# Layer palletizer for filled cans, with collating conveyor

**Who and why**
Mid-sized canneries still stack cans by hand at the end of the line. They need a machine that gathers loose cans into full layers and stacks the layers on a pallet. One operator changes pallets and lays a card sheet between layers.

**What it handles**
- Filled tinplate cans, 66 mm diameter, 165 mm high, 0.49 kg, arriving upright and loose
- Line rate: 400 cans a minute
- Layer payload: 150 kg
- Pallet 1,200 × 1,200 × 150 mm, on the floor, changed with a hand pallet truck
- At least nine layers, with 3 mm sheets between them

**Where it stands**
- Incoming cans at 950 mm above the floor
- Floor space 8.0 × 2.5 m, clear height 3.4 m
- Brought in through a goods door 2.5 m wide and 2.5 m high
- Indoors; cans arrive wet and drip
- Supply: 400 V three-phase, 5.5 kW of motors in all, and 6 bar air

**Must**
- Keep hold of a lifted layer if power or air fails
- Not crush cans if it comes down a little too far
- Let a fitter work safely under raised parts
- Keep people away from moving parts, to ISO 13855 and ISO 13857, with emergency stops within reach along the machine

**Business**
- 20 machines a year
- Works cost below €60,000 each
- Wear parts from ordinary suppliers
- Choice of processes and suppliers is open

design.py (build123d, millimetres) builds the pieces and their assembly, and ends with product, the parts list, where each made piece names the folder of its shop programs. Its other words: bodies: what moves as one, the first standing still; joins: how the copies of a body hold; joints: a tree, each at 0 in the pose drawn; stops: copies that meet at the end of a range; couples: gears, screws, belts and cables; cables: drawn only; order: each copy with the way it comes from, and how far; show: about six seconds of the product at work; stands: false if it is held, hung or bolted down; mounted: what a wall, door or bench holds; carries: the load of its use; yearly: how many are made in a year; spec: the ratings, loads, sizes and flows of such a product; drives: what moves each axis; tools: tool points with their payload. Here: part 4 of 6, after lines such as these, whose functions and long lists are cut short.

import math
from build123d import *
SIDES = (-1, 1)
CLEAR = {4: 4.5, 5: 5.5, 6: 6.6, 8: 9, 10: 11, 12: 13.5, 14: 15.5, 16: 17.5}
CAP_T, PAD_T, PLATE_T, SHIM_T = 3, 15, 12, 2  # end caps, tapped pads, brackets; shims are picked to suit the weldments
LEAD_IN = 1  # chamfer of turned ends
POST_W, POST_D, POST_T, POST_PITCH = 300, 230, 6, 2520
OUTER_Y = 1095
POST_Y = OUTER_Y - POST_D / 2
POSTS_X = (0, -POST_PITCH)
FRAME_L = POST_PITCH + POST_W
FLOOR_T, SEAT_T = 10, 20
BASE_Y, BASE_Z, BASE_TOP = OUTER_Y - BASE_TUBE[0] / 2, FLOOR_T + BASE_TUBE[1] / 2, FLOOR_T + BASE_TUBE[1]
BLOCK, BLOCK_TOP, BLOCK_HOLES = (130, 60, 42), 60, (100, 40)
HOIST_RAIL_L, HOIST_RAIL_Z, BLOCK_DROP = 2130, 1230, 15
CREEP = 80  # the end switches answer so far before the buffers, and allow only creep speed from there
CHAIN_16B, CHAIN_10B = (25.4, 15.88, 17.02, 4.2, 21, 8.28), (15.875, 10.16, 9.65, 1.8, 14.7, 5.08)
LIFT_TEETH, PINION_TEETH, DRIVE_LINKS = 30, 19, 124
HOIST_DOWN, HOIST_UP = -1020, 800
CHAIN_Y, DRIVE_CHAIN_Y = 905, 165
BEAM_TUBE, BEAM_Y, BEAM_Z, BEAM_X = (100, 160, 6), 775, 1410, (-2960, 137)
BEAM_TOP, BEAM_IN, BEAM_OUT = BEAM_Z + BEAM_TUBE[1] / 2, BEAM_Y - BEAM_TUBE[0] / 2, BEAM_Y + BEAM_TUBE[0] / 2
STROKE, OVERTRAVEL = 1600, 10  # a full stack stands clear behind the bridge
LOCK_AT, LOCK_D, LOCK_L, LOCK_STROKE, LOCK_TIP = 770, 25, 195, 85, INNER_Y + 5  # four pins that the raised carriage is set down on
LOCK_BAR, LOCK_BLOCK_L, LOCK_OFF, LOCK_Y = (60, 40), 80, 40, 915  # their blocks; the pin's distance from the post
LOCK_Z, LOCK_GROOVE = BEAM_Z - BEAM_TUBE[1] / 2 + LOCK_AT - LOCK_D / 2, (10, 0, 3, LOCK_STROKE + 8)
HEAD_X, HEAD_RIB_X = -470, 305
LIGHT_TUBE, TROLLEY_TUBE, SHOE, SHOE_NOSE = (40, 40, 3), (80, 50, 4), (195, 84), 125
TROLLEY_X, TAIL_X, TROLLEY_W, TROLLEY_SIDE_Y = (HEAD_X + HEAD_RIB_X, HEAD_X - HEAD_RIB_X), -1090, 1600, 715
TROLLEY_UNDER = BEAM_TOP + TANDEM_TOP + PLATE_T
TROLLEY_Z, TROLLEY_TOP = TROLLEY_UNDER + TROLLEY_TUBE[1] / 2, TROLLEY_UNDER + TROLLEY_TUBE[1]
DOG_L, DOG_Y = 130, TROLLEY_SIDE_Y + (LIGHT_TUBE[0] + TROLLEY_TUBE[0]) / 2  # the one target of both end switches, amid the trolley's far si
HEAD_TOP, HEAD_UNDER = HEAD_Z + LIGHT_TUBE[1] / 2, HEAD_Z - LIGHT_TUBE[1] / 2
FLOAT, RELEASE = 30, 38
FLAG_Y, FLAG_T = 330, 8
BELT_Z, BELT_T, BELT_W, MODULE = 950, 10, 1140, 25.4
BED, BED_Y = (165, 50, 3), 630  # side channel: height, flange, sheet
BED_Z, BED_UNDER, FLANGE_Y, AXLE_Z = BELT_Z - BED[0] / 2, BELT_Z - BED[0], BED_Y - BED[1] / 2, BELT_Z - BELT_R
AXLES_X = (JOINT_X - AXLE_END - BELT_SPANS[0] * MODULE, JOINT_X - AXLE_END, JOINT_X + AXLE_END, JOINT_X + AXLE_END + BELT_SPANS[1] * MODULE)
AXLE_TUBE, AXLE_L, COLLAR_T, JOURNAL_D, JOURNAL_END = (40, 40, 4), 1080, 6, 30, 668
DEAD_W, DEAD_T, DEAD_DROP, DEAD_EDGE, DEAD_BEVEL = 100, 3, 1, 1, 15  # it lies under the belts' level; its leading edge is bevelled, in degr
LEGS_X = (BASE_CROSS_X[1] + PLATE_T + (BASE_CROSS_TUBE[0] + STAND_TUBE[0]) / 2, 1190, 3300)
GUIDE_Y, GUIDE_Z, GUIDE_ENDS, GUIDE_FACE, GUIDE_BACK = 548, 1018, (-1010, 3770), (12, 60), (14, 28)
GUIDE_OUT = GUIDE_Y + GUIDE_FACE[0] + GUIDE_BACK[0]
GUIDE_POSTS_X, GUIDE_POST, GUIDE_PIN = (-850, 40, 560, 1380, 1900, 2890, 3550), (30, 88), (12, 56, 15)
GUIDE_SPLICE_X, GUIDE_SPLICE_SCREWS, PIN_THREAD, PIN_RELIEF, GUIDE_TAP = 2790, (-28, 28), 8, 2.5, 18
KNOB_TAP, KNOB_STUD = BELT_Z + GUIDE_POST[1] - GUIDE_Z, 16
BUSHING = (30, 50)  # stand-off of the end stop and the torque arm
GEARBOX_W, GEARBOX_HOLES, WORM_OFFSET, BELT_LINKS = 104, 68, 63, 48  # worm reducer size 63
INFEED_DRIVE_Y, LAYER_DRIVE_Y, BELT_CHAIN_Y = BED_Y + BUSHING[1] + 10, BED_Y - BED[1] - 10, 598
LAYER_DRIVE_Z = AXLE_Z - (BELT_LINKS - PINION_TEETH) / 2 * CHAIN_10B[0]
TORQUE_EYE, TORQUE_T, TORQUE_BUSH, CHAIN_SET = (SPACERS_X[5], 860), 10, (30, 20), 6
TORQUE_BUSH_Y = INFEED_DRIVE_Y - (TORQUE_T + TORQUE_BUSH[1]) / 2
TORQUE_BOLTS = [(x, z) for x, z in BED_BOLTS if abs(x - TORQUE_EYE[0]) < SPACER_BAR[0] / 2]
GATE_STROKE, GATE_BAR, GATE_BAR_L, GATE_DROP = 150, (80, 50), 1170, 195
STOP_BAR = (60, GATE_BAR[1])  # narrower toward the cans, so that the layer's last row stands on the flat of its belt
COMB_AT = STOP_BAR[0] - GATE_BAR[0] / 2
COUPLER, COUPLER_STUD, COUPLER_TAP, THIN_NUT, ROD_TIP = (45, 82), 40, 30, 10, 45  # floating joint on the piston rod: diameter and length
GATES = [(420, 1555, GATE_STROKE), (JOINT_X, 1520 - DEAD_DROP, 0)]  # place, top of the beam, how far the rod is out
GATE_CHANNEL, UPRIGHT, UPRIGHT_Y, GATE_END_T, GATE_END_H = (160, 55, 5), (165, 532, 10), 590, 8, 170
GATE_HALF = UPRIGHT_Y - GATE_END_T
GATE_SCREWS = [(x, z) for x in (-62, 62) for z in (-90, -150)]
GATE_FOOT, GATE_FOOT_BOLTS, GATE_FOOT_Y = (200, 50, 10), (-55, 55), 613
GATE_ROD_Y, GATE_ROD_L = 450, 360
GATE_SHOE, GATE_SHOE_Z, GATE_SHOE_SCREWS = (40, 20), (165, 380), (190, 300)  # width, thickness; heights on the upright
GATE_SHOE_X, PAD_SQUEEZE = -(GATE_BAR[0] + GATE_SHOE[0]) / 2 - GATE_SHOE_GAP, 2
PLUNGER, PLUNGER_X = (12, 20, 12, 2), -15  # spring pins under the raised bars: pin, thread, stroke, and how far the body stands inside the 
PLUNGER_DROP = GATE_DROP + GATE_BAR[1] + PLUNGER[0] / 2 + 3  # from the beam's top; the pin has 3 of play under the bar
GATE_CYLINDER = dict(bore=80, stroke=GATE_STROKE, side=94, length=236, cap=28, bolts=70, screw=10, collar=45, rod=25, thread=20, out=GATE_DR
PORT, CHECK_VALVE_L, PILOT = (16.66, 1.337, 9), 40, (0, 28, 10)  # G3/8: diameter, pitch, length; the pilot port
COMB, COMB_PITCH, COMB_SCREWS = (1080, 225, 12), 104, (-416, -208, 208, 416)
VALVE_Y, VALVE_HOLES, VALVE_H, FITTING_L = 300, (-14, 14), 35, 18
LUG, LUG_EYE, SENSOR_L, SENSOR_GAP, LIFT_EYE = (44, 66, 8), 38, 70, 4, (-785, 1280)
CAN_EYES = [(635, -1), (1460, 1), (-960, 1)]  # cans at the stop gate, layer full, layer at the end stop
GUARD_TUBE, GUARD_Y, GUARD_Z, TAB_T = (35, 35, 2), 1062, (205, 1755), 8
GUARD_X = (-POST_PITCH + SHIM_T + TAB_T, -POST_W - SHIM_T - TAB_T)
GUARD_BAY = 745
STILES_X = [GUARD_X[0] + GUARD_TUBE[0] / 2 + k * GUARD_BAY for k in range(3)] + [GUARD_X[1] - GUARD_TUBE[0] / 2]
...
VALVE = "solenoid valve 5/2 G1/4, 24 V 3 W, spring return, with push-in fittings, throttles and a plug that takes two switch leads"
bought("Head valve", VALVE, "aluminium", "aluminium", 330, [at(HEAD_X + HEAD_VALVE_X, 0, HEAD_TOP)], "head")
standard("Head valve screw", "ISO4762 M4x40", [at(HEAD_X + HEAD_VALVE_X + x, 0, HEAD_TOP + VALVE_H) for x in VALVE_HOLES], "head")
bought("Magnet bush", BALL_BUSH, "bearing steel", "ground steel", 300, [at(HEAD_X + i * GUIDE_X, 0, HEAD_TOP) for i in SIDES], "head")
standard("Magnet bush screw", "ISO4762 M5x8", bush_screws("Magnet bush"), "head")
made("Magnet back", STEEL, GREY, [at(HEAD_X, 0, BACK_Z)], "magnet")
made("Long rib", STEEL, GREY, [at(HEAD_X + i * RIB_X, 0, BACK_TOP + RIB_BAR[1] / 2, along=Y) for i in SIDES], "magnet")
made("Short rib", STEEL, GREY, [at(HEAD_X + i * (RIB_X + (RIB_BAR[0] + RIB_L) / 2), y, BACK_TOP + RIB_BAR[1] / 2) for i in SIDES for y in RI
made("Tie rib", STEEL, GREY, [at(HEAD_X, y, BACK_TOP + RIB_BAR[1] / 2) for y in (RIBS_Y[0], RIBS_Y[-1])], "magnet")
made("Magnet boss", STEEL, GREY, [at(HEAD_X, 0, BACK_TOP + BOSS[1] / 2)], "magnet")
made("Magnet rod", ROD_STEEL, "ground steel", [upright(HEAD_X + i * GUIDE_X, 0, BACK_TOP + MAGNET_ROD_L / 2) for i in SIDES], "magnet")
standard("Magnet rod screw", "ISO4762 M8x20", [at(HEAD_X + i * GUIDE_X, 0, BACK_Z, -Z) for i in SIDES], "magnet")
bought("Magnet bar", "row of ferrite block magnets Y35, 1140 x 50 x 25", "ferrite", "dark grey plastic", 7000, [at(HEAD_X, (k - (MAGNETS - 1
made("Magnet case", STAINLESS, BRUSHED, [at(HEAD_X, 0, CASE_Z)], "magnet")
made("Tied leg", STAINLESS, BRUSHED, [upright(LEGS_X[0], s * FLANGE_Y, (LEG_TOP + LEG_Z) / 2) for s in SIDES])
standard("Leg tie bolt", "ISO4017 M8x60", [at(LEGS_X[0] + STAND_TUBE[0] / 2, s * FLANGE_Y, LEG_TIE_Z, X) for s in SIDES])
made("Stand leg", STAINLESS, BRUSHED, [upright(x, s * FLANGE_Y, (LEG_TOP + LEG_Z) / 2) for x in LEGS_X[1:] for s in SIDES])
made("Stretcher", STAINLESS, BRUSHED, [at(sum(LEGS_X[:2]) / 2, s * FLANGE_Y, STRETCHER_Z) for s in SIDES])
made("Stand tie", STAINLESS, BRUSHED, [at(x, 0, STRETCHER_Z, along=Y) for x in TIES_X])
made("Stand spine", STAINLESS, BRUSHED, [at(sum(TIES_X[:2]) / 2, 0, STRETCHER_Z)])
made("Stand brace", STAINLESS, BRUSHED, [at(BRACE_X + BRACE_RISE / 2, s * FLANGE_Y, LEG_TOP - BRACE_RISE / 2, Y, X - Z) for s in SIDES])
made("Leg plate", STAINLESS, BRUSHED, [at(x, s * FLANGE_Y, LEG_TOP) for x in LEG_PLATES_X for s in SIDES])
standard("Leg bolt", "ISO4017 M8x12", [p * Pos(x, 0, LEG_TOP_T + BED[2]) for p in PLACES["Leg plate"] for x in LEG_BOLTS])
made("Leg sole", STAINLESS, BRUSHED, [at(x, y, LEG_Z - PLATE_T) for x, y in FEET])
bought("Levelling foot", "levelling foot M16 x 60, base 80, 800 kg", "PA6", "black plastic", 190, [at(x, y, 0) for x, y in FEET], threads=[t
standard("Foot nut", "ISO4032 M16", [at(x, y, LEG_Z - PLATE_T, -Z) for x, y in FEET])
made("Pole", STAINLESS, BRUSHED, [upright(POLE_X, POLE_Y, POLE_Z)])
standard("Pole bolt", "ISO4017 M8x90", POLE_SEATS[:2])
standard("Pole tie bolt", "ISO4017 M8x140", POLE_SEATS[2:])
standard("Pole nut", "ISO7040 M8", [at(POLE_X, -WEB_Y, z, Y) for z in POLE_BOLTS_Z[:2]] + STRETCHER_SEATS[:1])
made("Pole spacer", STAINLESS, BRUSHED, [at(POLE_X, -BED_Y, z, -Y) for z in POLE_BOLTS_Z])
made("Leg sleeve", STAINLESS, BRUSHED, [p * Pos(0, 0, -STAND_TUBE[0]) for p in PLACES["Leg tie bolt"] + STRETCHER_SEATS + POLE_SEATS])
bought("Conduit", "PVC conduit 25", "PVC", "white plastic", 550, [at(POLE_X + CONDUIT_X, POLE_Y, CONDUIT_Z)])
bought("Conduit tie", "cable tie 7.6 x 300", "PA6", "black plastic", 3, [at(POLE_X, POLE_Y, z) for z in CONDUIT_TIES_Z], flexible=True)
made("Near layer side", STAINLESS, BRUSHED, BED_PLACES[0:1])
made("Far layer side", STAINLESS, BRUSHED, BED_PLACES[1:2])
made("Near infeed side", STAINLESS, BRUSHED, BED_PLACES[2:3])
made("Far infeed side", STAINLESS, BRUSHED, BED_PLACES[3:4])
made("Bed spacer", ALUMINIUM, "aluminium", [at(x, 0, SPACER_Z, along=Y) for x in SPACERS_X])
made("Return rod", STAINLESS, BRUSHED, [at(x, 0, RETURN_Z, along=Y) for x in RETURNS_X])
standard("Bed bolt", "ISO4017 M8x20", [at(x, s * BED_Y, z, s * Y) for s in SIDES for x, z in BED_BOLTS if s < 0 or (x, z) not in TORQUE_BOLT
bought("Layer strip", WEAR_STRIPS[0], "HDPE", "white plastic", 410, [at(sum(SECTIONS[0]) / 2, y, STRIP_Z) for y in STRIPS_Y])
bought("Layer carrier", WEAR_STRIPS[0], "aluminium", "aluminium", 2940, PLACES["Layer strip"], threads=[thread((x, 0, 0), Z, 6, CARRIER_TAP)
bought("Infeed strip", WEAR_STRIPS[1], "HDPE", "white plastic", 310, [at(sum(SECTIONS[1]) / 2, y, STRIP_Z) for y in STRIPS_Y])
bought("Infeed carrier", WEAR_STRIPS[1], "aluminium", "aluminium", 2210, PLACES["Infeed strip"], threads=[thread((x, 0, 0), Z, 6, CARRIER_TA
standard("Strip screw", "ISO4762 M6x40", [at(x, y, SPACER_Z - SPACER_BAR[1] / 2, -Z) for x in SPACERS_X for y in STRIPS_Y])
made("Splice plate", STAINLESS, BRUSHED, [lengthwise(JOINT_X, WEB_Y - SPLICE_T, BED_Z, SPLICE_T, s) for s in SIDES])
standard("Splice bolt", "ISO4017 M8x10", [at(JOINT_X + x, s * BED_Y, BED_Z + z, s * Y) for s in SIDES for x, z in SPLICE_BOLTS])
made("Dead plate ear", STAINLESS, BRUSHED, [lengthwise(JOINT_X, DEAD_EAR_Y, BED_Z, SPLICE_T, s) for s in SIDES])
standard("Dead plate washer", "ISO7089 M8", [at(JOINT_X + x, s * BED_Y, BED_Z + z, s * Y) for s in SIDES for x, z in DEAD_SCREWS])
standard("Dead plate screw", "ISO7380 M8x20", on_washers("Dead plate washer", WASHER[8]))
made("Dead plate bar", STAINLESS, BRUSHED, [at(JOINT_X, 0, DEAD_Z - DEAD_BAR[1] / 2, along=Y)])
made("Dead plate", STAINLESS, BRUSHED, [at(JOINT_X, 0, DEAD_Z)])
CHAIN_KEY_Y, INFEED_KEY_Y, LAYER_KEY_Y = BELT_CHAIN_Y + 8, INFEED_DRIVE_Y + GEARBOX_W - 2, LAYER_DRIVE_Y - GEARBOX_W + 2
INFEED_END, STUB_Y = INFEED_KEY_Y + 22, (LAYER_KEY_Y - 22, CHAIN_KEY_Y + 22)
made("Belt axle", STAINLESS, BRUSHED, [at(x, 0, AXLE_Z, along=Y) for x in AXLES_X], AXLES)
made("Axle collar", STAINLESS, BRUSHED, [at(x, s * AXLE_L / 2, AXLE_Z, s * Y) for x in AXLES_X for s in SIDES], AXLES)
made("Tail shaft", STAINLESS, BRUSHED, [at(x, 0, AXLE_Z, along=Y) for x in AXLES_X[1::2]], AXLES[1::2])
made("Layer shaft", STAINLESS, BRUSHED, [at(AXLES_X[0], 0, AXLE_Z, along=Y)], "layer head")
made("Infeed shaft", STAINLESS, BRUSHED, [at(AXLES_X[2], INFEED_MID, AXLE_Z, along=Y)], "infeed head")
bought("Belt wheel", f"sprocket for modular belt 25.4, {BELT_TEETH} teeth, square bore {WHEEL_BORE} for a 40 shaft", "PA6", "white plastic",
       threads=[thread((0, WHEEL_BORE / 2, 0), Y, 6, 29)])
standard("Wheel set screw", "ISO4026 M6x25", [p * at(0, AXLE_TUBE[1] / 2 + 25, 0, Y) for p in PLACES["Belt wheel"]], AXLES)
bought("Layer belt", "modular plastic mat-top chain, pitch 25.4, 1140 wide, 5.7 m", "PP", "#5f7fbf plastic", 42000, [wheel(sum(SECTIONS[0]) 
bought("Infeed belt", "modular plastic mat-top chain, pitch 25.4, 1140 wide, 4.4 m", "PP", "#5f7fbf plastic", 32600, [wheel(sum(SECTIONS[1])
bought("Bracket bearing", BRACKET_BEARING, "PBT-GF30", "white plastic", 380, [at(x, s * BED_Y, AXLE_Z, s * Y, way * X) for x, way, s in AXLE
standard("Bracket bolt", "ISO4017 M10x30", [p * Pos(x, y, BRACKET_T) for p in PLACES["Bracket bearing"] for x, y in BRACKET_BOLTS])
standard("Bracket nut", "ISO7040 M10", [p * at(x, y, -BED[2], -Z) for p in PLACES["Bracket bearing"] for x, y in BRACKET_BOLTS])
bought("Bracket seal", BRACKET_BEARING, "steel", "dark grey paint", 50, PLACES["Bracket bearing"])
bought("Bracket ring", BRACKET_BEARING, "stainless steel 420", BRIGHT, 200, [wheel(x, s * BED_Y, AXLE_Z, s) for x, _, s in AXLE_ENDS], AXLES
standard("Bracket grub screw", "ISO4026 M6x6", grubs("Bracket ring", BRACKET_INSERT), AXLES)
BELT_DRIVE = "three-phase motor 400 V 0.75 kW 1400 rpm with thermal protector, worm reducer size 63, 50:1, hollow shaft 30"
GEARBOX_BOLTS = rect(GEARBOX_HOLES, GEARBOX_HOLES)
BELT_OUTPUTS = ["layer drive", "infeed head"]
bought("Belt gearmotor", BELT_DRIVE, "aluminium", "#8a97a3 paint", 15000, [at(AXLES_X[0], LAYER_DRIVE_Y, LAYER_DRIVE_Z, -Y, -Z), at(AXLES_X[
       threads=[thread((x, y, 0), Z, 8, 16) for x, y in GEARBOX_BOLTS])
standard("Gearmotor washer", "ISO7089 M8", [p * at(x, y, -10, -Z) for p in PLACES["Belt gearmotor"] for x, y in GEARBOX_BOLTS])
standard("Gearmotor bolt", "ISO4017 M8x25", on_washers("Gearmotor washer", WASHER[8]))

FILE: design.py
def make_worm_wheel():
    end = GEARBOX_W + 16
    return unit([rod((0, 0, 0), Z, 50, end), rod((0, 0, GEARBOX_W / 2 - 15.9), Z, 104, 31.8)], [*keyed_bore(JOURNAL_D, 0, end), rod((0, 0, end - 8), Y, 6, 25)])


bought("Worm wheel", BELT_DRIVE, "steel", BRIGHT, 2300, [at(AXLES_X[0], LAYER_DRIVE_Y, LAYER_DRIVE_Z, -Y, -X), wheel(AXLES_X[2], INFEED_DRIVE_Y, AXLE_Z)], BELT_OUTPUTS,
       threads=[thread((0, key_top(JOURNAL_D), GEARBOX_W + 8), Y, 6, 7)])
standard("Worm set screw", "ISO4026 M6x8", [p * at(0, key_top(JOURNAL_D) + 8, GEARBOX_W + 8, Y) for p in PLACES["Worm wheel"]], BELT_OUTPUTS)


def make_torque_arm():
    x, z, d = TORQUE_EYE[0] - AXLES_X[2], TORQUE_EYE[1] - AXLE_Z, TORQUE_BUSH[0]
    return plate([(x - d, z - d), (55, -55), (55, 55), (-55, 55), (x - d, z + d)], TORQUE_T, [(0, 0, 54), (x, z, d), *sized(GEARBOX_BOLTS, CLEAR[8])], corner=10)


made("Torque arm", STAINLESS, BRUSHED, [lengthwise(AXLES_X[2], INFEED_DRIVE_Y - TORQUE_T, AXLE_Z, TORQUE_T)])


def make_torque_plate():
    """It takes the arm's force into a bed spacer and a return rod."""
    x0, z0 = TORQUE_EYE
    return plate(rect(110, 122), PAD_T, [(0, 0, 10), *[(x - x0, z - z0, CLEAR[8]) for x, z in TORQUE_BOLTS]], corner=8)


made("Torque plate", STAINLESS, BRUSHED, [lengthwise(TORQUE_EYE[0], BED_Y, TORQUE_EYE[1], PAD_T)])
standard("Torque plate bolt", "ISO4017 M8x35", [at(x, BED_Y + PAD_T, z, Y) for x, z in TORQUE_BOLTS])


def make_torque_post():
    return sleeve(BUSHING[0], CLEAR[10], TORQUE_BUSH_Y - BED_Y - PAD_T, lead=LEAD_IN)


made("Torque post", STAINLESS, BRUSHED, [at(TORQUE_EYE[0], BED_Y + PAD_T, TORQUE_EYE[1], Y)])


def make_torque_bush():
    return sleeve(TORQUE_BUSH[0] + 0.6, 10.2, TORQUE_BUSH[1])


bought("Torque bush", "rubber bush 10 x 30 x 20, bonded to a steel inner sleeve", "rubber", "black rubber", 30, [at(TORQUE_EYE[0], TORQUE_BUSH_Y, TORQUE_EYE[1], Y)])
standard("Torque washer", "ISO7089 M10", [PLACES["Torque bush"][0] * Pos(0, 0, TORQUE_BUSH[1])])
standard("Torque bolt", "ISO4017 M10x65", on_washers("Torque washer", WASHER[10]))


def make_gearmotor_plate():
    """The chain's slack is set in its slots."""
    slots = [(x, z, d + 2 * CHAIN_SET, d, 90) for x, z, d in [(0, 0, 54), *sized(GEARBOX_BOLTS, CLEAR[8])]]
    return plate(span(-60, LEGS_X[0] + 15 - AXLES_X[0], -60, 60), 10, [(STAND_EARTH_X, 0, 6)], slots, corner=10)


made("Gearmotor plate", STAINLESS, BRUSHED, [lengthwise(AXLES_X[0], LAYER_DRIVE_Y, LAYER_DRIVE_Z, 10)])


def make_stub_shaft():
    return bar(STUB_Y[1] - STUB_Y[0], JOURNAL_D, [keyway(y - sum(STUB_Y) / 2, JOURNAL_D) for y in (LAYER_KEY_Y, CHAIN_KEY_Y)], lead=LEAD_IN)


made("Stub shaft", STAINLESS, BRUSHED, [at(AXLES_X[0], sum(STUB_Y) / 2, LAYER_DRIVE_Z, -Z, Y)], "layer drive")


def make_belt_key():
    return key(JOURNAL_D)


bought("Belt key", "round-ended feather key 8 x 7 x 32", SHAFT_STEEL, BRIGHT, 13, [wheel(AXLES_X[0], CHAIN_KEY_Y, AXLE_Z), wheel(AXLES_X[2], INFEED_KEY_Y, AXLE_Z), *[at(AXLES_X[0], y, LAYER_DRIVE_Z, Y) for y in (LAYER_KEY_Y, CHAIN_KEY_Y)]],
       ["layer head", "infeed head", "layer drive", "layer drive"])


def make_belt_sprocket():
    return sprocket(CHAIN_10B, PINION_TEETH, JOURNAL_D, (60, 25), 15)


bought("Belt sprocket", "sprocket 10B-1, 19 teeth, bore 30, keyway 8", SHAFT_STEEL, BLACKENED, 750, [wheel(AXLES_X[0], BELT_CHAIN_Y, AXLE_Z), at(AXLES_X[0], BELT_CHAIN_Y, LAYER_DRIVE_Z, Y)], ["layer head", "layer drive"],
       threads=[thread((0, key_top(JOURNAL_D), 15), Y, 8, 12)])
standard("Belt set screw", "ISO4026 M8x12", [p * at(0, key_top(JOURNAL_D) + 12, 15, Y) for p in PLACES["Belt sprocket"]], ["layer head", "layer drive"])


def make_belt_chain():
    return roller_chain(CHAIN_10B, loop_pins(CHAIN_10B, PINION_TEETH, PINION_TEETH, (0, LAYER_DRIVE_Z - AXLE_Z), BELT_LINKS), True)


bought("Belt chain", "roller chain 10B-1, simplex, 48 pitches", "steel", BLACKENED, 720, PLACES["Belt sprocket"][:1])


# Side guides and end stop

SIDE_GUIDE = "side guide profile, green UHMW-PE face in an aluminium holder, 4780 long"
GUIDE_TAPS = [(x, 8) for x in GUIDE_POSTS_X] + [(GUIDE_SPLICE_X + u, 6) for u in GUIDE_SPLICE_SCREWS]


def guide_tee():
    """The rib of the holder, over which the face is extruded."""
    x0, x1, z = GUIDE_ENDS[0] + 5, GUIDE_ENDS[1] - 5, -GUIDE_BACK[0]
    return [block(x0, x1, -8, 8, z - 3, z), block(x0, x1, -14, 14, z - 6, z - 3)]


def make_guide_face():
    t, h = GUIDE_FACE
    return unit([rounded(block(*GUIDE_ENDS, -h / 2, h / 2, -GUIDE_BACK[0] - t, -GUIDE_BACK[0]), Axis.X, 3)], guide_tee())


bought("Guide face", SIDE_GUIDE, "HDPE", "#1f9c78 plastic", 2500, [at(0, s * GUIDE_OUT, GUIDE_Z, s * Y) for s in SIDES])


def make_guide_holder():
    t, h = GUIDE_BACK
    return unit([block(*GUIDE_ENDS, -h / 2, h / 2, -t, 0), *guide_tee()], [rod((x, 0, 0), -Z, d, GUIDE_TAP) for x, d in GUIDE_TAPS])


bought("Guide holder", SIDE_GUIDE, "aluminium", "aluminium", 6000, PLACES["Guide face"], threads=[thread((x, 0, 0), -Z, d, GUIDE_TAP) for x, d in GUIDE_TAPS])


def make_guide_splice():
    return plate(rect(90, 32), 4, [(u, 0, CLEAR[6]) for u in GUIDE_SPLICE_SCREWS], corner=4)


made("Guide splice", STAINLESS, BRUSHED, [p * Pos(GUIDE_SPLICE_X, 0, 0) for p in PLACES["Guide face"]])
standard("Guide splice screw", "ISO7380 M6x16", [p * Pos(u, 0, 4) for p in PLACES["Guide splice"] for u in GUIDE_SPLICE_SCREWS])


def make_guide_post():
    d, h = GUIDE_POST
    eye = GUIDE_Z - BELT_Z - h / 2
    return bar(h, d, [tapped((-h / 2, 0, 0), X, 8, 20), rod((eye, 0, 0), X, 8, h), rod((eye, -d, 0), Y, GUIDE_PIN[0] + 0.2, 2 * d)], lead=LEAD_IN)


made("Guide post", STAINLESS, BRUSHED, [upright(x, s * FLANGE_Y, BELT_Z + GUIDE_POST[1] / 2) for s in SIDES for x in GUIDE_POSTS_X])
standard("Guide post bolt", "ISO4017 M8x20", [at(x, s * FLANGE_Y, BELT_Z - BED[2], -Z) for s in SIDES for x in GUIDE_POSTS_X])


def make_guide_pin():
    """Its M8 tip, with a relief, stands below z = 0."""
    (d, length, tip), crest = GUIDE_PIN, PIN_THREAD / 2
    root = crest - LEAD_IN
    with BuildPart() as piece:
        with BuildSketch(Plane.XZ):
            Polygon((0, -tip), (root, -tip), (crest, LEAD_IN - tip), (crest, -PIN_RELIEF), (root, -PIN_RELIEF), (root, 0), (d / 2, 0), (d / 2, length - LEAD_IN), (d / 2 - LEAD_IN, length), (0, length), align=None)
        revolve(axis=Axis.Z)
    return piece.part


made("Guide pin", STAINLESS, BRUSHED, [at(x, s * GUIDE_OUT, GUIDE_Z, s * Y) for s in SIDES for x in GUIDE_POSTS_X], threads=[thread((0, 0, -GUIDE_PIN[2]), Z, PIN_THREAD, GUIDE_PIN[2] - PIN_RELIEF, True)])


def make_star_knob():
    with BuildPart() as piece:
        with BuildSketch(Plane.XY.offset(14)):
            Circle(20)
            with PolarLocations(22, 7):
                Circle(6, mode=CUT)
        extrude(amount=12)
        add(Solid.make_cone(8, 13, 14))
        add(rod((0, 0, 0), -Z, 8, KNOB_STUD))
    return piece.part


GUIDE_KNOBS = [at(x, s * FLANGE_Y, GUIDE_Z + GUIDE_PIN[0] / 2 + KNOB_STUD) for s in SIDES for x in GUIDE_POSTS_X]
bought("Star knob", "seven-lobed hand knob 40 with stud M8 x 16", "PA6", "black plastic", 28, GUIDE_KNOBS + [at(x, s * LOCK_Y, LOCK_Z - LOCK_D / 2 + LOCK_GROOVE[2] - KNOB_STUD, -Z) for x, s in LOCK_SEATS],
       threads=[thread((0, 0, 0), -Z, 8, KNOB_STUD, True)])
LOCK_KNOBS = of("Star knob")[len(GUIDE_KNOBS):]


def make_end_stop():
    h = END_STOP_BAR[1]
    return bar(2 * BED_Y, END_STOP_BAR, [rod((s * FLANGE_Y, 0, h / 2), -Z, CLEAR[8], h) for s in SIDES])


made("End stop", ALUMINIUM, "aluminium", [at(END_STOP_X, 0, BELT_Z + BUSHING[1] + END_STOP_BAR[1] / 2, along=Y)])
standard("End stop bolt", "ISO4017 M8x120", [at(END_STOP_X, s * FLANGE_Y, BELT_Z + BUSHING[1] + END_STOP_BAR[1]) for s in SIDES])
standard("End stop nut", "ISO7040 M8", [at(END_STOP_X, s * FLANGE_Y, BELT_Z - BED[2], -Z) for s in SIDES])


def make_standoff():
    return sleeve(BUSHING[0], CLEAR[8], BUSHING[1], lead=LEAD_IN)


made("Standoff", STAINLESS, BRUSHED, [at(END_STOP_X, s * FLANGE_Y, BELT_Z) for s in SIDES])


# Gates

GATE_BODIES = ["stop gate", "hold gate"]
GATE_SIDES = [(x, top, s) for x, top, _ in GATES for s in SIDES]
UPRIGHT_Z = BELT_Z + GATE_FOOT[2]


def make_gate_foot():
    return plate(rect(*GATE_FOOT[:2]), GATE_FOOT[2], [(x, GATE_FOOT_Y - FLANGE_Y, CLEAR[8]) for x in GATE_FOOT_BOLTS], corner=3)


made("Gate foot", STEEL, GREY, [lying(x, FLANGE_Y, BELT_Z, GATE_FOOT[2], s) for x, _, s in GATE_SIDES])
standard("Gate foot screw", "ISO4762 M8x25", [at(x + u, s * GATE_FOOT_Y, UPRIGHT_Z) for x, _, s in GATE_SIDES for u in GATE_FOOT_BOLTS])
standard("Gate foot nut", "ISO7040 M8", [at(x + u, s * GATE_FOOT_Y, BELT_Z - BED[2], -Z) for x, _, s in GATE_SIDES for u in GATE_FOOT_BOLTS])


def make_gate_upright():
    """The beam is set to the cans' height in its slots. It serves either gate, and so has the plunger's hole of both."""
    w, h, t = UPRIGHT
    slots = [(x, z, length, 10, 90) for x, _ in GATE_SCREWS[::2] for z, length in ((490, 56), (390, 124))]
    plungers = [(PLUNGER_X, top - PLUNGER_DROP - UPRIGHT_Z, PLUNGER[1]) for _, top, _ in GATES]
    return plate(span(-w / 2, w / 2, 0, h), t, [(GATE_SHOE_X, z, 8) for z in GATE_SHOE_SCREWS] + plungers, slots, corner=3)


made("Gate upright", STEEL, GREY, [lengthwise(x, UPRIGHT_Y, UPRIGHT_Z, UPRIGHT[2], s) for x, _, s in GATE_SIDES])
standard("Upright washer", "ISO7089 M8", [at(x + u, s * (UPRIGHT_Y + UPRIGHT[2]), top + z, s * Y) for x, top, s in GATE_SIDES for u, z in GATE_SCREWS])
standard("Upright screw", "ISO4762 M8x20", on_washers("Upright washer", WASHER[8]), finish=BLACKENED)


def make_gate_shoe():
    """It stands behind the gate's bar, and takes the cans' push off the ball bushes."""
    w, t = GATE_SHOE
    return plate(span(-w / 2, w / 2, *GATE_SHOE_Z), t, [(0, z, CLEAR[8]) for z in GATE_SHOE_SCREWS], corner=5)


made("Gate shoe", ACETAL, "white plastic", [lengthwise(x + GATE_SHOE_X, UPRIGHT_Y - GATE_SHOE[1], UPRIGHT_Z, GATE_SHOE[1], s) for x, _, s in GATE_SIDES])


def make_shoe_washer():
    return sleeve(*WIDE_WASHER)


bought("Shoe washer", WIDE_WASHER_NAME, STAINLESS, BRUSHED, 6, [at(x + GATE_SHOE_X, s * (UPRIGHT_Y - GATE_SHOE[1]), UPRIGHT_Z + z, -s * Y) for x, _, s in GATE_SIDES for z in GATE_SHOE_SCREWS])
standard("Shoe screw", "ISO7380 M8x30", on_washers("Shoe washer", WIDE_WASHER))


def make_gate_plunger():
    """Drawn out and at rest. Turned and let go, its pin springs in under the raised bar."""
    pin, d, stroke, proud = PLUNGER
    inside = UPRIGHT[2] + proud
    return unit([rod((0, 0, -inside), Z, d, inside + 22), hexagon(30, 0, 10), rod((0, 0, 22), Z, pin, stroke + 2), rod((0, 0, 22 + stroke), Z, 31, 26)])


bought("Gate plunger", "indexing plunger with rest position, pin 12, stroke 12, M20 x 1.5, with lock nut", "steel", "zinc steel", 200,
       [at(x + PLUNGER_X, s * (UPRIGHT_Y + UPRIGHT[2]), top - PLUNGER_DROP, s * Y) for x, top, s in GATE_SIDES], threads=[thread((0, 0, -UPRIGHT[2] - PLUNGER[3]), Z, PLUNGER[1], UPRIGHT[2] + PLUNGER[3], True)])


def make_upright_rib():
    return plate([(0, 0), (28, 0), (8, 215), (0, 215)], 8)


made("Upright rib", STEEL, GREY, [crosswise(x - 4, UPRIGHT_Y + UPRIGHT[2], UPRIGHT_Z, 8, s) for x, _, s in GATE_SIDES])


def make_gate_beam():
    t = GATE_CHANNEL[2]
    cuts = cylinder_seat(GATE_CYLINDER, t) + bush_seat(-GATE_ROD_Y, 0, t) + bush_seat(GATE_ROD_Y, 0, t) + [rod((VALVE_Y, u, 0), Z, 4, t) for u in VALVE_HOLES]
    return channel(2 * GATE_HALF, GATE_CHANNEL, cuts)


made("Gate beam", STEEL, WHITE, [at(x, 0, top, -Z, Y) for x, top, _ in GATES])


def make_gate_end():
    w = GATE_CHANNEL[0] / 2
    return plate(span(-w, w, -GATE_END_H, 0), GATE_END_T, sized(GATE_SCREWS, 8))


made("Gate end", STEEL, WHITE, [lengthwise(x, GATE_HALF, top, GATE_END_T, s) for x, top, s in GATE_SIDES])


def make_gate_gusset():
    h = GATE_END_H - GATE_CHANNEL[1]
    return plate([(-70, 0), (-70, -8), (-8, -h), (0, -h), (0, 0)], GATE_CHANNEL[2])


made("Gate gusset", STEEL, WHITE, [crosswise(x + u, GATE_HALF, top - GATE_CHANNEL[1], GATE_CHANNEL[2], s) for x, top, s in GATE_SIDES for u in (-GATE_CHANNEL[0] / 2, GATE_CHANNEL[0] / 2 - GATE_CHANNEL[2])])

GATE_UNIT = "tie-rod air cylinder 80 x 150, extended rod, cushioned, magnetic piston with two reed switches, 750 N at 1.5 bar"


def port_thread(start, way, male=False):
    d, pitch, length = PORT
    return {"male": male, "d": d, "pitch": pitch, "from": list(start), "to": list(Vector(start) + way * length)}


LOWER_PORT = (0, GATE_CYLINDER["side"] / 2, GATE_CYLINDER["cap"] / 2)


def make_gate_cylinder():
    return unit([cylinder_body(GATE_CYLINDER)], [rod(LOWER_PORT, Y, PORT[0], FITTING_L), rod(LOWER_PORT, -Y, PORT[0], PORT[2] + 2)])


bought("Gate cylinder", GATE_UNIT, "aluminium", "aluminium", 1700, [at(x, 0, top) for x, top, _ in GATES], threads=[*cylinder_threads(GATE_CYLINDER), port_thread(LOWER_PORT, -Y)])
standard("Gate cylinder screw", "ISO4762 M10x20", [p * at(x, y, -GATE_CHANNEL[2], -Z) for p in PLACES["Gate cylinder"] for x, y in rect(GATE_CYLINDER["bolts"], GATE_CYLINDER["bolts"])])


def make_gate_check_valve():
    """It lets the air out from under the piston only while the upper port has pressure: when the air is dumped."""
    return unit([rod((0, 0, 0), -Z, PORT[0], PORT[2]), rod((0, 0, 0), Z, 24, 24), rod((0, 0, 0), Z, 16, CHECK_VALVE_L), rod(PILOT, -Y, 10, PILOT[1])])


bought("Gate check valve", "pilot-operated check valve G3/8, push-in 8, pilot 4, with manual release", "brass", "chrome", 90, [p * at(*LOWER_PORT, Y, -X) for p in PLACES["Gate cylinder"]],
       threads=[port_thread((0, 0, 0), -Z, True)])


def make_gate_cap():
    return rear_cap(GATE_CYLINDER)


bought("Gate cap", GATE_UNIT, "aluminium", "#5a5c6a paint", 600, PLACES["Gate cylinder"])


def make_gate_piston():
    return cylinder_rod(GATE_CYLINDER)


bought("Gate piston", GATE_UNIT, "steel", "chrome", 2000, [at(x, 0, top - out) for x, top, out in GATES], GATE_BODIES, threads=rod_thread(GATE_CYLINDER))

BAR_TOPS = [(x, top - out - GATE_DROP) for x, top, out in GATES]


def make_floating_joint():
    d, length = COUPLER
    return unit([rod((0, 0, 0), -Z, GATE_CYLINDER["thread"], COUPLER_STUD), hexagon(24, 0, 14), rod((0, 0, 14), Z, d, 36), hexagon(30, 50, length)], [rod((0, 0, length), -Z, GATE_CYLINDER["thread"], COUPLER_TAP)])


bought("Floating joint", "floating joint for piston rods, M20 x 1.5", "steel", "zinc steel", 700, [at(x, 0, z + THIN_NUT) for x, z in BAR_TOPS], GATE_BODIES,
       threads=[thread((0, 0, 0), -Z, GATE_CYLINDER["thread"], COUPLER_STUD, True), thread((0, 0, COUPLER[1]), -Z, GATE_CYLINDER["thread"], COUPLER_TAP)])
standard("Piston nut", "ISO4035 M20x1.5", [p * Pos(0, 0, z) for p in PLACES["Floating joint"] for z in (COUPLER[1], -THIN_NUT)], GATE_BODIES)


def rod_line(section):
    return (section[0] - GATE_BAR[0]) / 2


def gate_bar(section, taps=()):
    w, h = section
    holes = [rod((y, rod_line(section), h / 2), -Z, d, h) for y, d in ((-GATE_ROD_Y, CLEAR[8]), (0, GATE_CYLINDER["thread"]), (GATE_ROD_Y, CLEAR[8]))]
    return bar(GATE_BAR_L, section, holes + [tapped((y, -w / 2, 0), Y, 8, 20) for y in taps])


def bar_thread(section):
    return [thread((0, rod_line(section), section[1] / 2), -Z, GATE_CYLINDER["thread"], section[1])]


def make_stop_bar():
    return gate_bar(STOP_BAR, COMB_SCREWS)


made("Stop bar", ALUMINIUM, "aluminium", [at(BAR_TOPS[0][0] + rod_line(STOP_BAR), 0, BAR_TOPS[0][1] - GATE_BAR[1] / 2, along=Y)], "stop gate", threads=bar_thread(STOP_BAR))


def make_hold_bar():
    return gate_bar(GATE_BAR)


made("Hold bar", ALUMINIUM, "aluminium", [at(BAR_TOPS[1][0], 0, BAR_TOPS[1][1] - GATE_BAR[1] / 2, along=Y)], "hold gate", threads=bar_thread(GATE_BAR))


def make_gate_rod():
    return guide_rod(GATE_ROD_L, (-1,))


made("Gate rod", ROD_STEEL, "ground steel", [upright(x, s * GATE_ROD_Y, z + GATE_ROD_L / 2) for x, z in BAR_TOPS for s in SIDES], GATE_BODIES)
standard("Gate rod screw", "ISO4762 M8x65", [at(x, s * GATE_ROD_Y, z - GATE_BAR[1], -Z) for x, z in BAR_TOPS for s in SIDES], GATE_BODIES)


def make_gate_bush():
    return ball_bush()


bought("Gate bush", BALL_BUSH, "bearing steel", "ground steel", 300, [at(x, s * GATE_ROD_Y, top) for x, top, s in GATE_SIDES])
standard("Gate bush screw", "ISO4762 M5x8", bush_screws("Gate bush"))


def make_stop_comb():
    w, h, t = COMB
    notches = [((k + 0.5) * COMB_PITCH + u, z) for k in range(4, -6, -1) for u, z in ((14, 0), (14, -52), (-14, -52), (-14, 0))]
    return plate([(-w / 2, -h), (w / 2, -h), (w / 2, 0), *notches, (-w / 2, 0)], t, [(y, -GATE_BAR[1] / 2, CLEAR[8]) for y in COMB_SCREWS], corner=3)


made("Stop comb", ACETAL, "white plastic", [crosswise(BAR_TOPS[0][0] + COMB_AT, 0, BAR_TOPS[0][1], COMB[2])], "stop gate")


def make_comb_washer():
    return sleeve(*WIDE_WASHER)


bought("Comb washer", WIDE_WASHER_NAME, STAINLESS, BRUSHED, 6, [PLACES["Stop comb"][0] * Pos(y, -GATE_BAR[1] / 2, COMB[2]) for y in COMB_SCREWS], "stop gate")
standard("Comb screw", "ISO7380 M8x30", on_washers("Comb washer", WIDE_WASHER), "stop gate")

HOLD_PAD = (1090, 50, BAR_TOPS[1][1] - GATE_BAR[1] - GATE_STROKE - BELT_Z + DEAD_DROP - CAN_H + PAD_SQUEEZE)


def make_hold_pad():
    """It presses on the first row behind the layer; the notches clear the rods' screws."""
    length, w, t = HOLD_PAD
    notches = [(s * GATE_ROD_Y + u, v) for s in (1, -1) for u, v in ((12, w), (12, w - 22), (-12, w - 22), (-12, w))]
    return plate([(-length / 2, 0), (length / 2, 0), (length / 2, w), *notches, (-length / 2, w)], t, corner=2)


made("Hold pad", "rubber EPDM", "#6c6e80 rubber", [at(BAR_TOPS[1][0] - GATE_BAR[0] / 2, 0, BAR_TOPS[1][1] - GATE_BAR[1] - HOLD_PAD[2], along=-Y)], "hold gate")


def make_gate_valve():
    return valve()


bought("Gate valve", VALVE, "aluminium", "aluminium", 330, [at(x, VALVE_Y, top) for x, top, _ in GATES])
standard("Gate valve screw", "ISO4762 M4x40", [p * Pos(x, 0, VALVE_H) for p in PLACES["Gate valve"] for x in VALVE_HOLES])


# Guards and pallet bay

GUARD_MID_X, GUARD_MID_Z = sum(GUARD_X) / 2, sum(GUARD_Z) / 2
GUARD_L, GUARD_H = GUARD_X[1] - GUARD_X[0], GUARD_Z[1] - GUARD_Z[0]


def make_guard_rail():
    return bar(GUARD_L, GUARD_TUBE)


made("Guard rail", STEEL, RED, [at(GUARD_MID_X, s * GUARD_Y, GUARD_MID_Z + i * (GUARD_H - GUARD_TUBE[1]) / 2) for s in SIDES for i in SIDES])


def make_guard_stile():
    return vented(GUARD_H - 2 * GUARD_TUBE[1], GUARD_TUBE)


made("Guard stile", STEEL, RED, [at(x, s * GUARD_Y, GUARD_MID_Z, s * Y, Z) for s in SIDES for x in STILES_X])


def make_long_guard_bar():
    return vented(GUARD_BAY - GUARD_TUBE[0], GUARD_TUBE)


made("Long guard bar", STEEL, RED, [at(x + GUARD_BAY / 2, s * GUARD_Y, GUARD_MID_Z) for s in SIDES for x in STILES_X[:2]])


def make_short_guard_bar():
    return vented(STILES_X[3] - STILES_X[2] - GUARD_TUBE[0], GUARD_TUBE)


made("Short guard bar", STEEL, RED, [at(sum(STILES_X[2:]) / 2, s * GUARD_Y, GUARD_MID_Z) for s in SIDES])


def make_guard_tab():
    return plate(span(TAB_SCREWS_Y[0] - 15, GUARD_Y + 10, -20, 20), TAB_T, [(y, 0, 7) for y in TAB_SCREWS_Y], corner=3)


made("Guard tab", STEEL, RED, [crosswise(x, 0, z, TAB_T, s) for s in SIDES for x in (GUARD_X[0] - TAB_T, GUARD_X[1]) for z in TABS_Z])
standard("Guard screw", "ISO4762 M6x16", [at(x, s * y, z, way * X) for s in SIDES for x, way in zip(GUARD_X, (1, -1)) for z in TABS_Z for y in TAB_SCREWS_Y], finish=BLACKENED)


def make_guard_shim():
    return plate(span(TAB_SCREWS_Y[0] - 15, TAB_SCREWS_Y[1] + 15, -20, 20), SHIM_T, [(y, 0, 7) for y in TAB_SCREWS_Y], corner=3)


made("Guard shim", STAINLESS, BRUSHED, [crosswise(x, 0, z, SHIM_T, s) for s in SIDES for x in (-POST_PITCH, -POST_W - SHIM_T) for z in TABS_Z])


def make_guard_mesh():
    (px, pz, d), w, h = MESH, GUARD_L - 4, GUARD_H - 20
    columns, rows = int(w / 2 // px), int(h / 2 // pz)
    wires = [k * px for k in range(-columns, columns + 1)] + [s * (w / 2 - 2 * d) for s in SIDES]
    return Compound([rod((x, -h / 2, d / 2), Y, d, h) for x in wires] + [rod((-w / 2, k * pz, 1.5 * d), X, d, w) for k in range(-rows, rows + 1)])


bought("Guard mesh", "welded steel wire mesh 50 x 40 x 4, cut to size", STEEL, RED, 14900, [at(GUARD_MID_X, s * (GUARD_Y - GUARD_TUBE[0] / 2), GUARD_MID_Z, -s * Y) for s in SIDES])

BAY_Z = BASE_TOP - BAY_TUBE[1] / 2


def make_pallet_guide():
    return bar(BAY_L, BAY_TUBE)


made("Pallet guide", STEEL, RED, [at(BAY_END - BAY_L / 2, s * BAY_Y, BAY_Z) for s in SIDES])

FLARE_L, FLARE_ANGLE = round(math.hypot(*FLARE)), round(math.degrees(math.atan2(FLARE[1], FLARE[0])))


def make_pallet_flare():
    with BuildPart() as piece:
        add(bar(FLARE_L + BAY_TUBE[0], BAY_TUBE))
        for end in SIDES:  # mitres
            split(bisect_by=Plane((end * FLARE_L / 2, 0, 0), z_dir=(-end, math.tan(math.radians(FLARE_ANGLE)), 0)))
    return piece.part


made("Pallet flare", STEEL, RED, [at(BAY_END - BAY_L, s * (BAY_Y + 0.5), BAY_Z, -s * Z) * Rot(0, 0, FLARE_ANGLE) * Pos(-FLARE_L / 2, 0, 0) for s in SIDES])


def make_pallet_stop():
    return bar(2 * BAY_Y + BAY_TUBE[0], BAY_TUBE)


made("Pallet stop", STEEL, RED, [at(BAY_END + BAY_TUBE[0] / 2, 0, BAY_Z, along=Y)])


def make_bay_strap():
    return plate(span(-25, 25, BAY_Y - 10, OUTER_Y + 25), BAY_STRAP_T, [(0, y, CLEAR[6]) for y in BAY_SCREWS_Y], corner=5)


made("Bay strap", STEEL, RED, [lying(x, 0, BASE_TOP, BAY_STRAP_T, s) for s in SIDES for x in BAY_STRAPS_X])
standard("Bay bolt", "ISO4017 M6x12", [at(x, s * y, BASE_TOP + BAY_STRAP_T) for s in SIDES for x in BAY_STRAPS_X for y in BAY_SCREWS_Y])

BAY_FOOT_H = BASE_TOP - BAY_TUBE[1]


def make_bay_foot():
    return bar(BAY_FOOT_H, BAY_TUBE)


made("Bay foot", STEEL, RED, [upright(BAY_END - u, s * BAY_Y, BAY_FOOT_H / 2) for s in SIDES for u in (BAY_TUBE[0], BAY_L - BAY_TUBE[0])])


def wing(holes=()):
    """A closed sheet, for the carriage passes close behind it; the lock pin goes through it."""
    screws = [(WING_LAP - FRAME_L, z, 7) for z in WING_SCREWS_Z]
    return plate(span(GRID_X - BAY_TUBE[0] / 2, WING_LAP + 15 - FRAME_L, *WING_Z), WING_T, [*screws, (-FRAME_L - LOCK_OFF, LOCK_Z, LOCK_D + 3), *holes], corner=3)


def make_near_wing():
    return wing()


made("Near wing", STEEL, RED, [lengthwise(0, WING_Y, 0, WING_T, -1)])

WING_FITTINGS = [(x, z + v) for x, z in ENTRIES for v in ENTRY_SCREWS] + [(MOTOR_BOX_AT[0] + u, MOTOR_BOX_AT[1] + v) for u, v in rect(*MOTOR_BOX_HOLES)]


def make_far_wing():
    w, h = ENTRY[0] / 2 + 2, ENTRY[1] / 2 + 2
    with BuildPart() as piece:
        add(wing(sized(WING_FITTINGS, CLEAR[6]) + [(MOTOR_BOX_AT[0] + u, MOTOR_BOX_AT[1], 24) for u in MOTOR_WAYS]))
        add([rounded(block(x - w, x + w, z - h, z + h, 0, WING_T), Axis.Z, 5) for x, z in ENTRIES], mode=CUT)
    return piece.part


made("Far wing", STEEL, RED, [lengthwise(0, WING_Y, 0, WING_T)])
standard("Wing screw", "ISO7380 M6x8", [at(WING_LAP - FRAME_L, s * WING_Y, z, -s * Y) for s in SIDES for z in WING_SCREWS_Z])


def make_wing_post():
    mid = (WING_Z[1] + FLOOR_T) / 2
    return bar(WING_Z[1] - FLOOR_T, BAY_TUBE, [rod((z - mid, 0, 0), Z, 5, BAY_TUBE[1]) for z in GRID_SCREWS_Z])


made("Wing post", STEEL, RED, [at(GRID_X, s * (WING_Y - BAY_TUBE[1] / 2), (WING_Z[1] + FLOOR_T) / 2, -s * Y, Z) for s in SIDES])


def make_wing_foot():  # M10 floor anchors
    return plate(span(-BAY_TUBE[0] / 2, 110, -100, 0), FLOOR_T, sized([(85, -25), (50, -78)], 12), corner=5)


made("Wing foot", STEEL, RED, [lying(GRID_X, WING_Y, 0, FLOOR_T, s) for s in SIDES])



def energy_chain(width, r, legs):
    """Side bands and crossbars, bent about the origin; the fixed leg lies toward -y, and both legs run toward x."""
    h, wall, pitch = LINK
    bend = round(math.pi * r / pitch)
    links = [Pos((k + 0.5) * pitch, s * r) for s, count in zip(SIDES, legs) for k in range(count)] + [Rot(0, 0, 180 * (k + 0.5) / bend) * Pos(0, r) for k in range(bend)]
    with BuildPart() as piece:
        with BuildSketch(Plane.XY.offset(-width / 2), Plane.XY.offset(width / 2 - wall)):
            Circle(r + h / 2)
            Circle(r - h / 2, mode=CUT)
            Rectangle(r + h, 2 * (r + h), align=(Align.MIN, Align.CENTER), mode=CUT)
            for s, count in zip(SIDES, legs):
                with Locations((count * pitch / 2, s * r)):
                    Rectangle(count * pitch, h)
            with Locations(links):
                Circle(6, mode=CUT)
        extrude(amount=wall)
        with BuildSketch():
            with Locations([link * Pos(0, s * (h / 2 - END_T - 2)) for link in links for s in SIDES]):
                Rectangle(16, 3)
        extrude(amount=width / 2, both=True)
    return piece.part


def end_holes(loop):
    return [s * (loop["width"] / 2 - END_INSET) for s in SIDES]


def chain_end(loop):
    """An end bracket; the lines are tied to its plate."""
    (h, wall, _), x, y = LINK, loop["width"] / 2, END_L / 2
    holes = [cut for u in end_holes(loop) for cut in (rod((u, 0, 0), Z, CLEAR[6], END_T), Pos(u, 0, END_T) * countersunk_head(6))]
    return unit([block(-x, x, -y, y, 0, END_T), block(-x, wall - x, -y, y, 0, h), block(x - wall, x, -y, y, 0, h)], holes)


def end_pad(loop, t):
    return plate(rect(loop["width"], END_L), t, [(u, 0, 6) for u in end_holes(loop)], corner=3)


def make_chain_trough():
    mid = sum(TROUGH_X) / 2
    holes = TROUGH_SCREWS + [(TRACK_END_X, TRACK_Y + u) for u in end_holes(TRANSFER_LOOP)]
    return channel(TROUGH_X[1] - TROUGH_X[0], TROUGH, [rod((x - mid, y - TRACK_Y, 0), Z, CLEAR[6], TROUGH_T) for x, y in holes])


made("Chain trough", STAINLESS, BRUSHED, [at(sum(TROUGH_X) / 2, TRACK_Y, BEAM_TOP)], "carriage")
standard("Trough screw", "ISO7380 M6x10", [at(x, y, BEAM_TOP + TROUGH_T) for x, y in TROUGH_SCREWS], "carriage")


def make_grip_pad():
    return end_pad(TRANSFER_LOOP, GRIP_PAD_T)


made("Grip pad", STEEL, ORANGE, [at(TAIL_X, TRACK_Y, TROLLEY_Z + LIGHT_TUBE[1] / 2, along=Y)], "trolley")

TRANSFER_CARRIER = "energy chain 50 x 35, bend radius 65, 25 links, with two end brackets"


def make_transfer_energy_chain():
    return energy_chain(**TRANSFER_LOOP)


bought("Transfer energy chain", TRANSFER_CARRIER, "PA6", "black plastic", 650, [at(TRACK_X, TRACK_Y, TRACK_Z, -Y)], "transfer loop")


def make_transfer_chain_end():
    return chain_end(TRANSFER_LOOP)


bought("Transfer chain end", TRANSFER_CARRIER, "PA6", "black plastic", 25, [at(TRACK_END_X, TRACK_Y, BEAM_TOP + TROUGH_T, along=Y), PLACES["Grip pad"][0] * Pos(0, 0, GRIP_PAD_T)], ["carriage", "trolley"])

LOOP_GUIDE_L, LOOP_GUIDE_MID = LOOP_GUIDE_Z[1] - LOOP_GUIDE_Z[0], sum(LOOP_GUIDE_Z) / 2


def make_loop_guide():
    return channel(LOOP_GUIDE_L, LOOP_GUIDE, [rod((LOOP_END_Z - LOOP_GUIDE_MID, u, 0), Z, CLEAR[6], TROUGH_T) for u in end_holes(HOIST_LOOP)])


made("Loop guide", STEEL, RED, [at(LOOP_BACK - TROUGH_T, BEAM_Y, LOOP_GUIDE_MID, X, Z)])

def make_loop_post():
    """It lies between the wing and the guide, and stiffens both."""
    return bar(LOOP_GUIDE_L, LIGHT_TUBE)


made("Loop post", STEEL, RED, [upright(LOOP_BACK + LINK[0] / 2, WING_Y - LIGHT_TUBE[0] / 2, LOOP_GUIDE_MID)])


def make_loop_pad():
    return end_pad(HOIST_LOOP, PLATE_T)


made("Loop pad", STEEL, ORANGE, [at(LOOP_FACE + PLATE_T, BEAM_Y, BEAM_Z, -X)], "carriage")

HOIST_CARRIER = "energy chain 90 x 35, bend radius 95, 29 links, with two end brackets"


def make_hoist_energy_chain():
    return energy_chain(**HOIST_LOOP)


bought("Hoist energy chain", HOIST_CARRIER, "PA6", "black plastic", 900, [at(LOOP_X, BEAM_Y, LOOP_Z, Y, Z)], "hoist loop")


def make_hoist_chain_end():
    return chain_end(HOIST_LOOP)


bought("Hoist chain end", HOIST_CARRIER, "PA6", "black plastic", 30, [at(LOOP_BACK, BEAM_Y, LOOP_END_Z, X), at(LOOP_FACE, BEAM_Y, BEAM_Z, -X)], ["frame", "carriage"])

FIXED_ENDS, MOVING_ENDS = ([PLACES[name][k] * Pos(u, 0, END_T) for name, loop in (("Hoist chain end", HOIST_LOOP), ("Transfer chain end", TRANSFER_LOOP)) for u in end_holes(loop)] for k in range(2))
standard("Chain end bolt", "ISO10642 M6x16", FIXED_ENDS, ["frame", "carriage"])
standard("Chain end nut", "ISO7040 M6", [p * at(0, 0, -END_T - TROUGH_T, -Z) for p in FIXED_ENDS], ["frame", "carriage"])
standard("Chain end screw", "ISO10642 M6x12", MOVING_ENDS, ["carriage", "trolley"])


# Sensors, boxes, air inlet, earthing, emergency stops and light curtain

REAR_X, BLOCK_Z = POSTS_X[1], BEAM_Z - BLOCK_DROP
BEAM_SWITCH_AT, BEAM_SWITCH_OUT = DOG_L / 2 + OVERTRAVEL - CREEP, BEAM_OUT - DOG_Y - TROLLEY_TUBE[0] / 2 - SENSOR_GAP
BEAM_SWITCH_Z = TROLLEY_Z - LUG_EYE  # the ball units and shoes pass under the switches
SWITCH_SEATS = [  # the lug's place, its body, and how far the sensor's face stands before it
    (at(REAR_X, CHAIN_Y + 65, BLOCK_Z - BLOCK[0] / 2 + HOIST_DOWN + CREEP, Y, Z), "frame", 31),  # hoist at the bottom
    (at(REAR_X, CHAIN_Y + 65, BLOCK_Z + BLOCK[0] / 2 + HOIST_UP - CREEP, Y, Z), "frame", 31),  # hoist at the top
    (at(HEAD_X + BEAM_SWITCH_AT, BEAM_OUT, BEAM_SWITCH_Z, Y, -X), "carriage", BEAM_SWITCH_OUT),  # trolley over the belt
    (at(HEAD_X - STROKE - BEAM_SWITCH_AT, BEAM_OUT, BEAM_SWITCH_Z, Y, -X), "carriage", BEAM_SWITCH_OUT),  # trolley over the pallet
    (at(TROLLEY_X[0], FLAG_Y - FLAG_T / 2 - SENSOR_GAP - 30, TROLLEY_UNDER, -Y, -X), "trolley", 30),  # head on the lids
]
EYE_SEATS = [
    *[(at(x + s * LUG_EYE, s * FLANGE_Y, BELT_Z + LUG[0] / 2, s * Y, -Z), "frame", 22) for x, s in CAN_EYES],  # they look under the side guides
    (at(LIFT_EYE[0] - LUG_EYE, GUARD_TUBE[0] / 2 - GUARD_Y, LIFT_EYE[1], -Y, -Z), "frame", 10),  # layer lifted off the belt
]
SEATS = SWITCH_SEATS + EYE_SEATS
SENSOR_BODIES = [body for _, body, _ in SEATS]
SENSOR_THREAD, LUG_THREAD = [thread((0, 0, 0), Z, 18, SENSOR_L, True)], [thread((0, LUG_EYE, 0), Z, 18, LUG[2])]


def lug(lap):
    w, h, t = LUG
    return plate(span(-w / 2, w / 2, -lap, h), t, [(0, LUG_EYE, 18)], corner=2)


def make_sensor_lug():
    return lug(0)


made("Sensor lug", STAINLESS, BRUSHED, [place for place, body, _ in SEATS if body != "carriage"], [body for body in SENSOR_BODIES if body != "carriage"], threads=LUG_THREAD)


def make_beam_lug():
    return lug(BEAM_SWITCH_Z - BEAM_TOP + LUG[0])


made("Beam lug", STAINLESS, BRUSHED, [place for place, body, _ in SEATS if body == "carriage"], "carriage", threads=LUG_THREAD)


def make_proximity_switch():
    return unit([rod((0, 0, 0), Z, 18, SENSOR_L)])


bought("Proximity switch", "inductive proximity sensor M18 x 1, 8 mm on all metals, 24 V, PNP", "brass", "black plastic", 80,
       [place * Pos(0, LUG_EYE, -out) for place, _, out in SWITCH_SEATS], SENSOR_BODIES[:len(SWITCH_SEATS)], threads=SENSOR_THREAD)


def make_photo_eye():
    return make_proximity_switch()


bought("Photo eye", "diffuse photoelectric sensor M18 x 1, range set up to 600, 24 V, PNP", "brass", "black plastic", 80, [place * Pos(0, LUG_EYE, -out) for place, _, out in EYE_SEATS], threads=SENSOR_THREAD)


def make_sensor_nut():
    return unit([hexagon(24, 0, 4)], [rod((0, 0, 0), Z, 18, 4)])


bought("Sensor nut", "sensor lock nut M18 x 1", "brass", "chrome", 8, [place * Pos(0, LUG_EYE, LUG[2]) for place, _, _ in SEATS], SENSOR_BODIES, threads=[thread((0, 0, 0), Z, 18, 4)])


def make_contact_flag():
    """It rises past the face of its switch, which answers after a third of the float."""
    return plate(span(-15, 15, 0, TROLLEY_UNDER - LUG_EYE - HEAD_TOP - FLOAT / 3), FLAG_T)


made("Contact flag", STEEL, ORANGE, [lengthwise(HEAD_X + HEAD_RIB_X, FLAG_Y - FLAG_T / 2, HEAD_TOP, FLAG_T)], "head")

TERMINAL_BOX = "terminal box 200 x 300 x 120 IP65 with terminal strips, 24 V fuse terminal 4 A, I/O module, cable glands, 24-pole heavy connector, emergency stop 2 NC and reset button"
ON_BOX = [at(-FRAME_L, POST_Y, BOX_Z, -X, -Y)]
GLAND_L, STRIP_AT, TERMINAL_L, RESET_AT = 22, 80, 50, 85
GLANDS = [(u, s, out) for s, out in ((-1, 19), (1, 47), (1, 19)) for u in range(-72, 73, 36)]  # thin cables share one, in a multi-hole insert
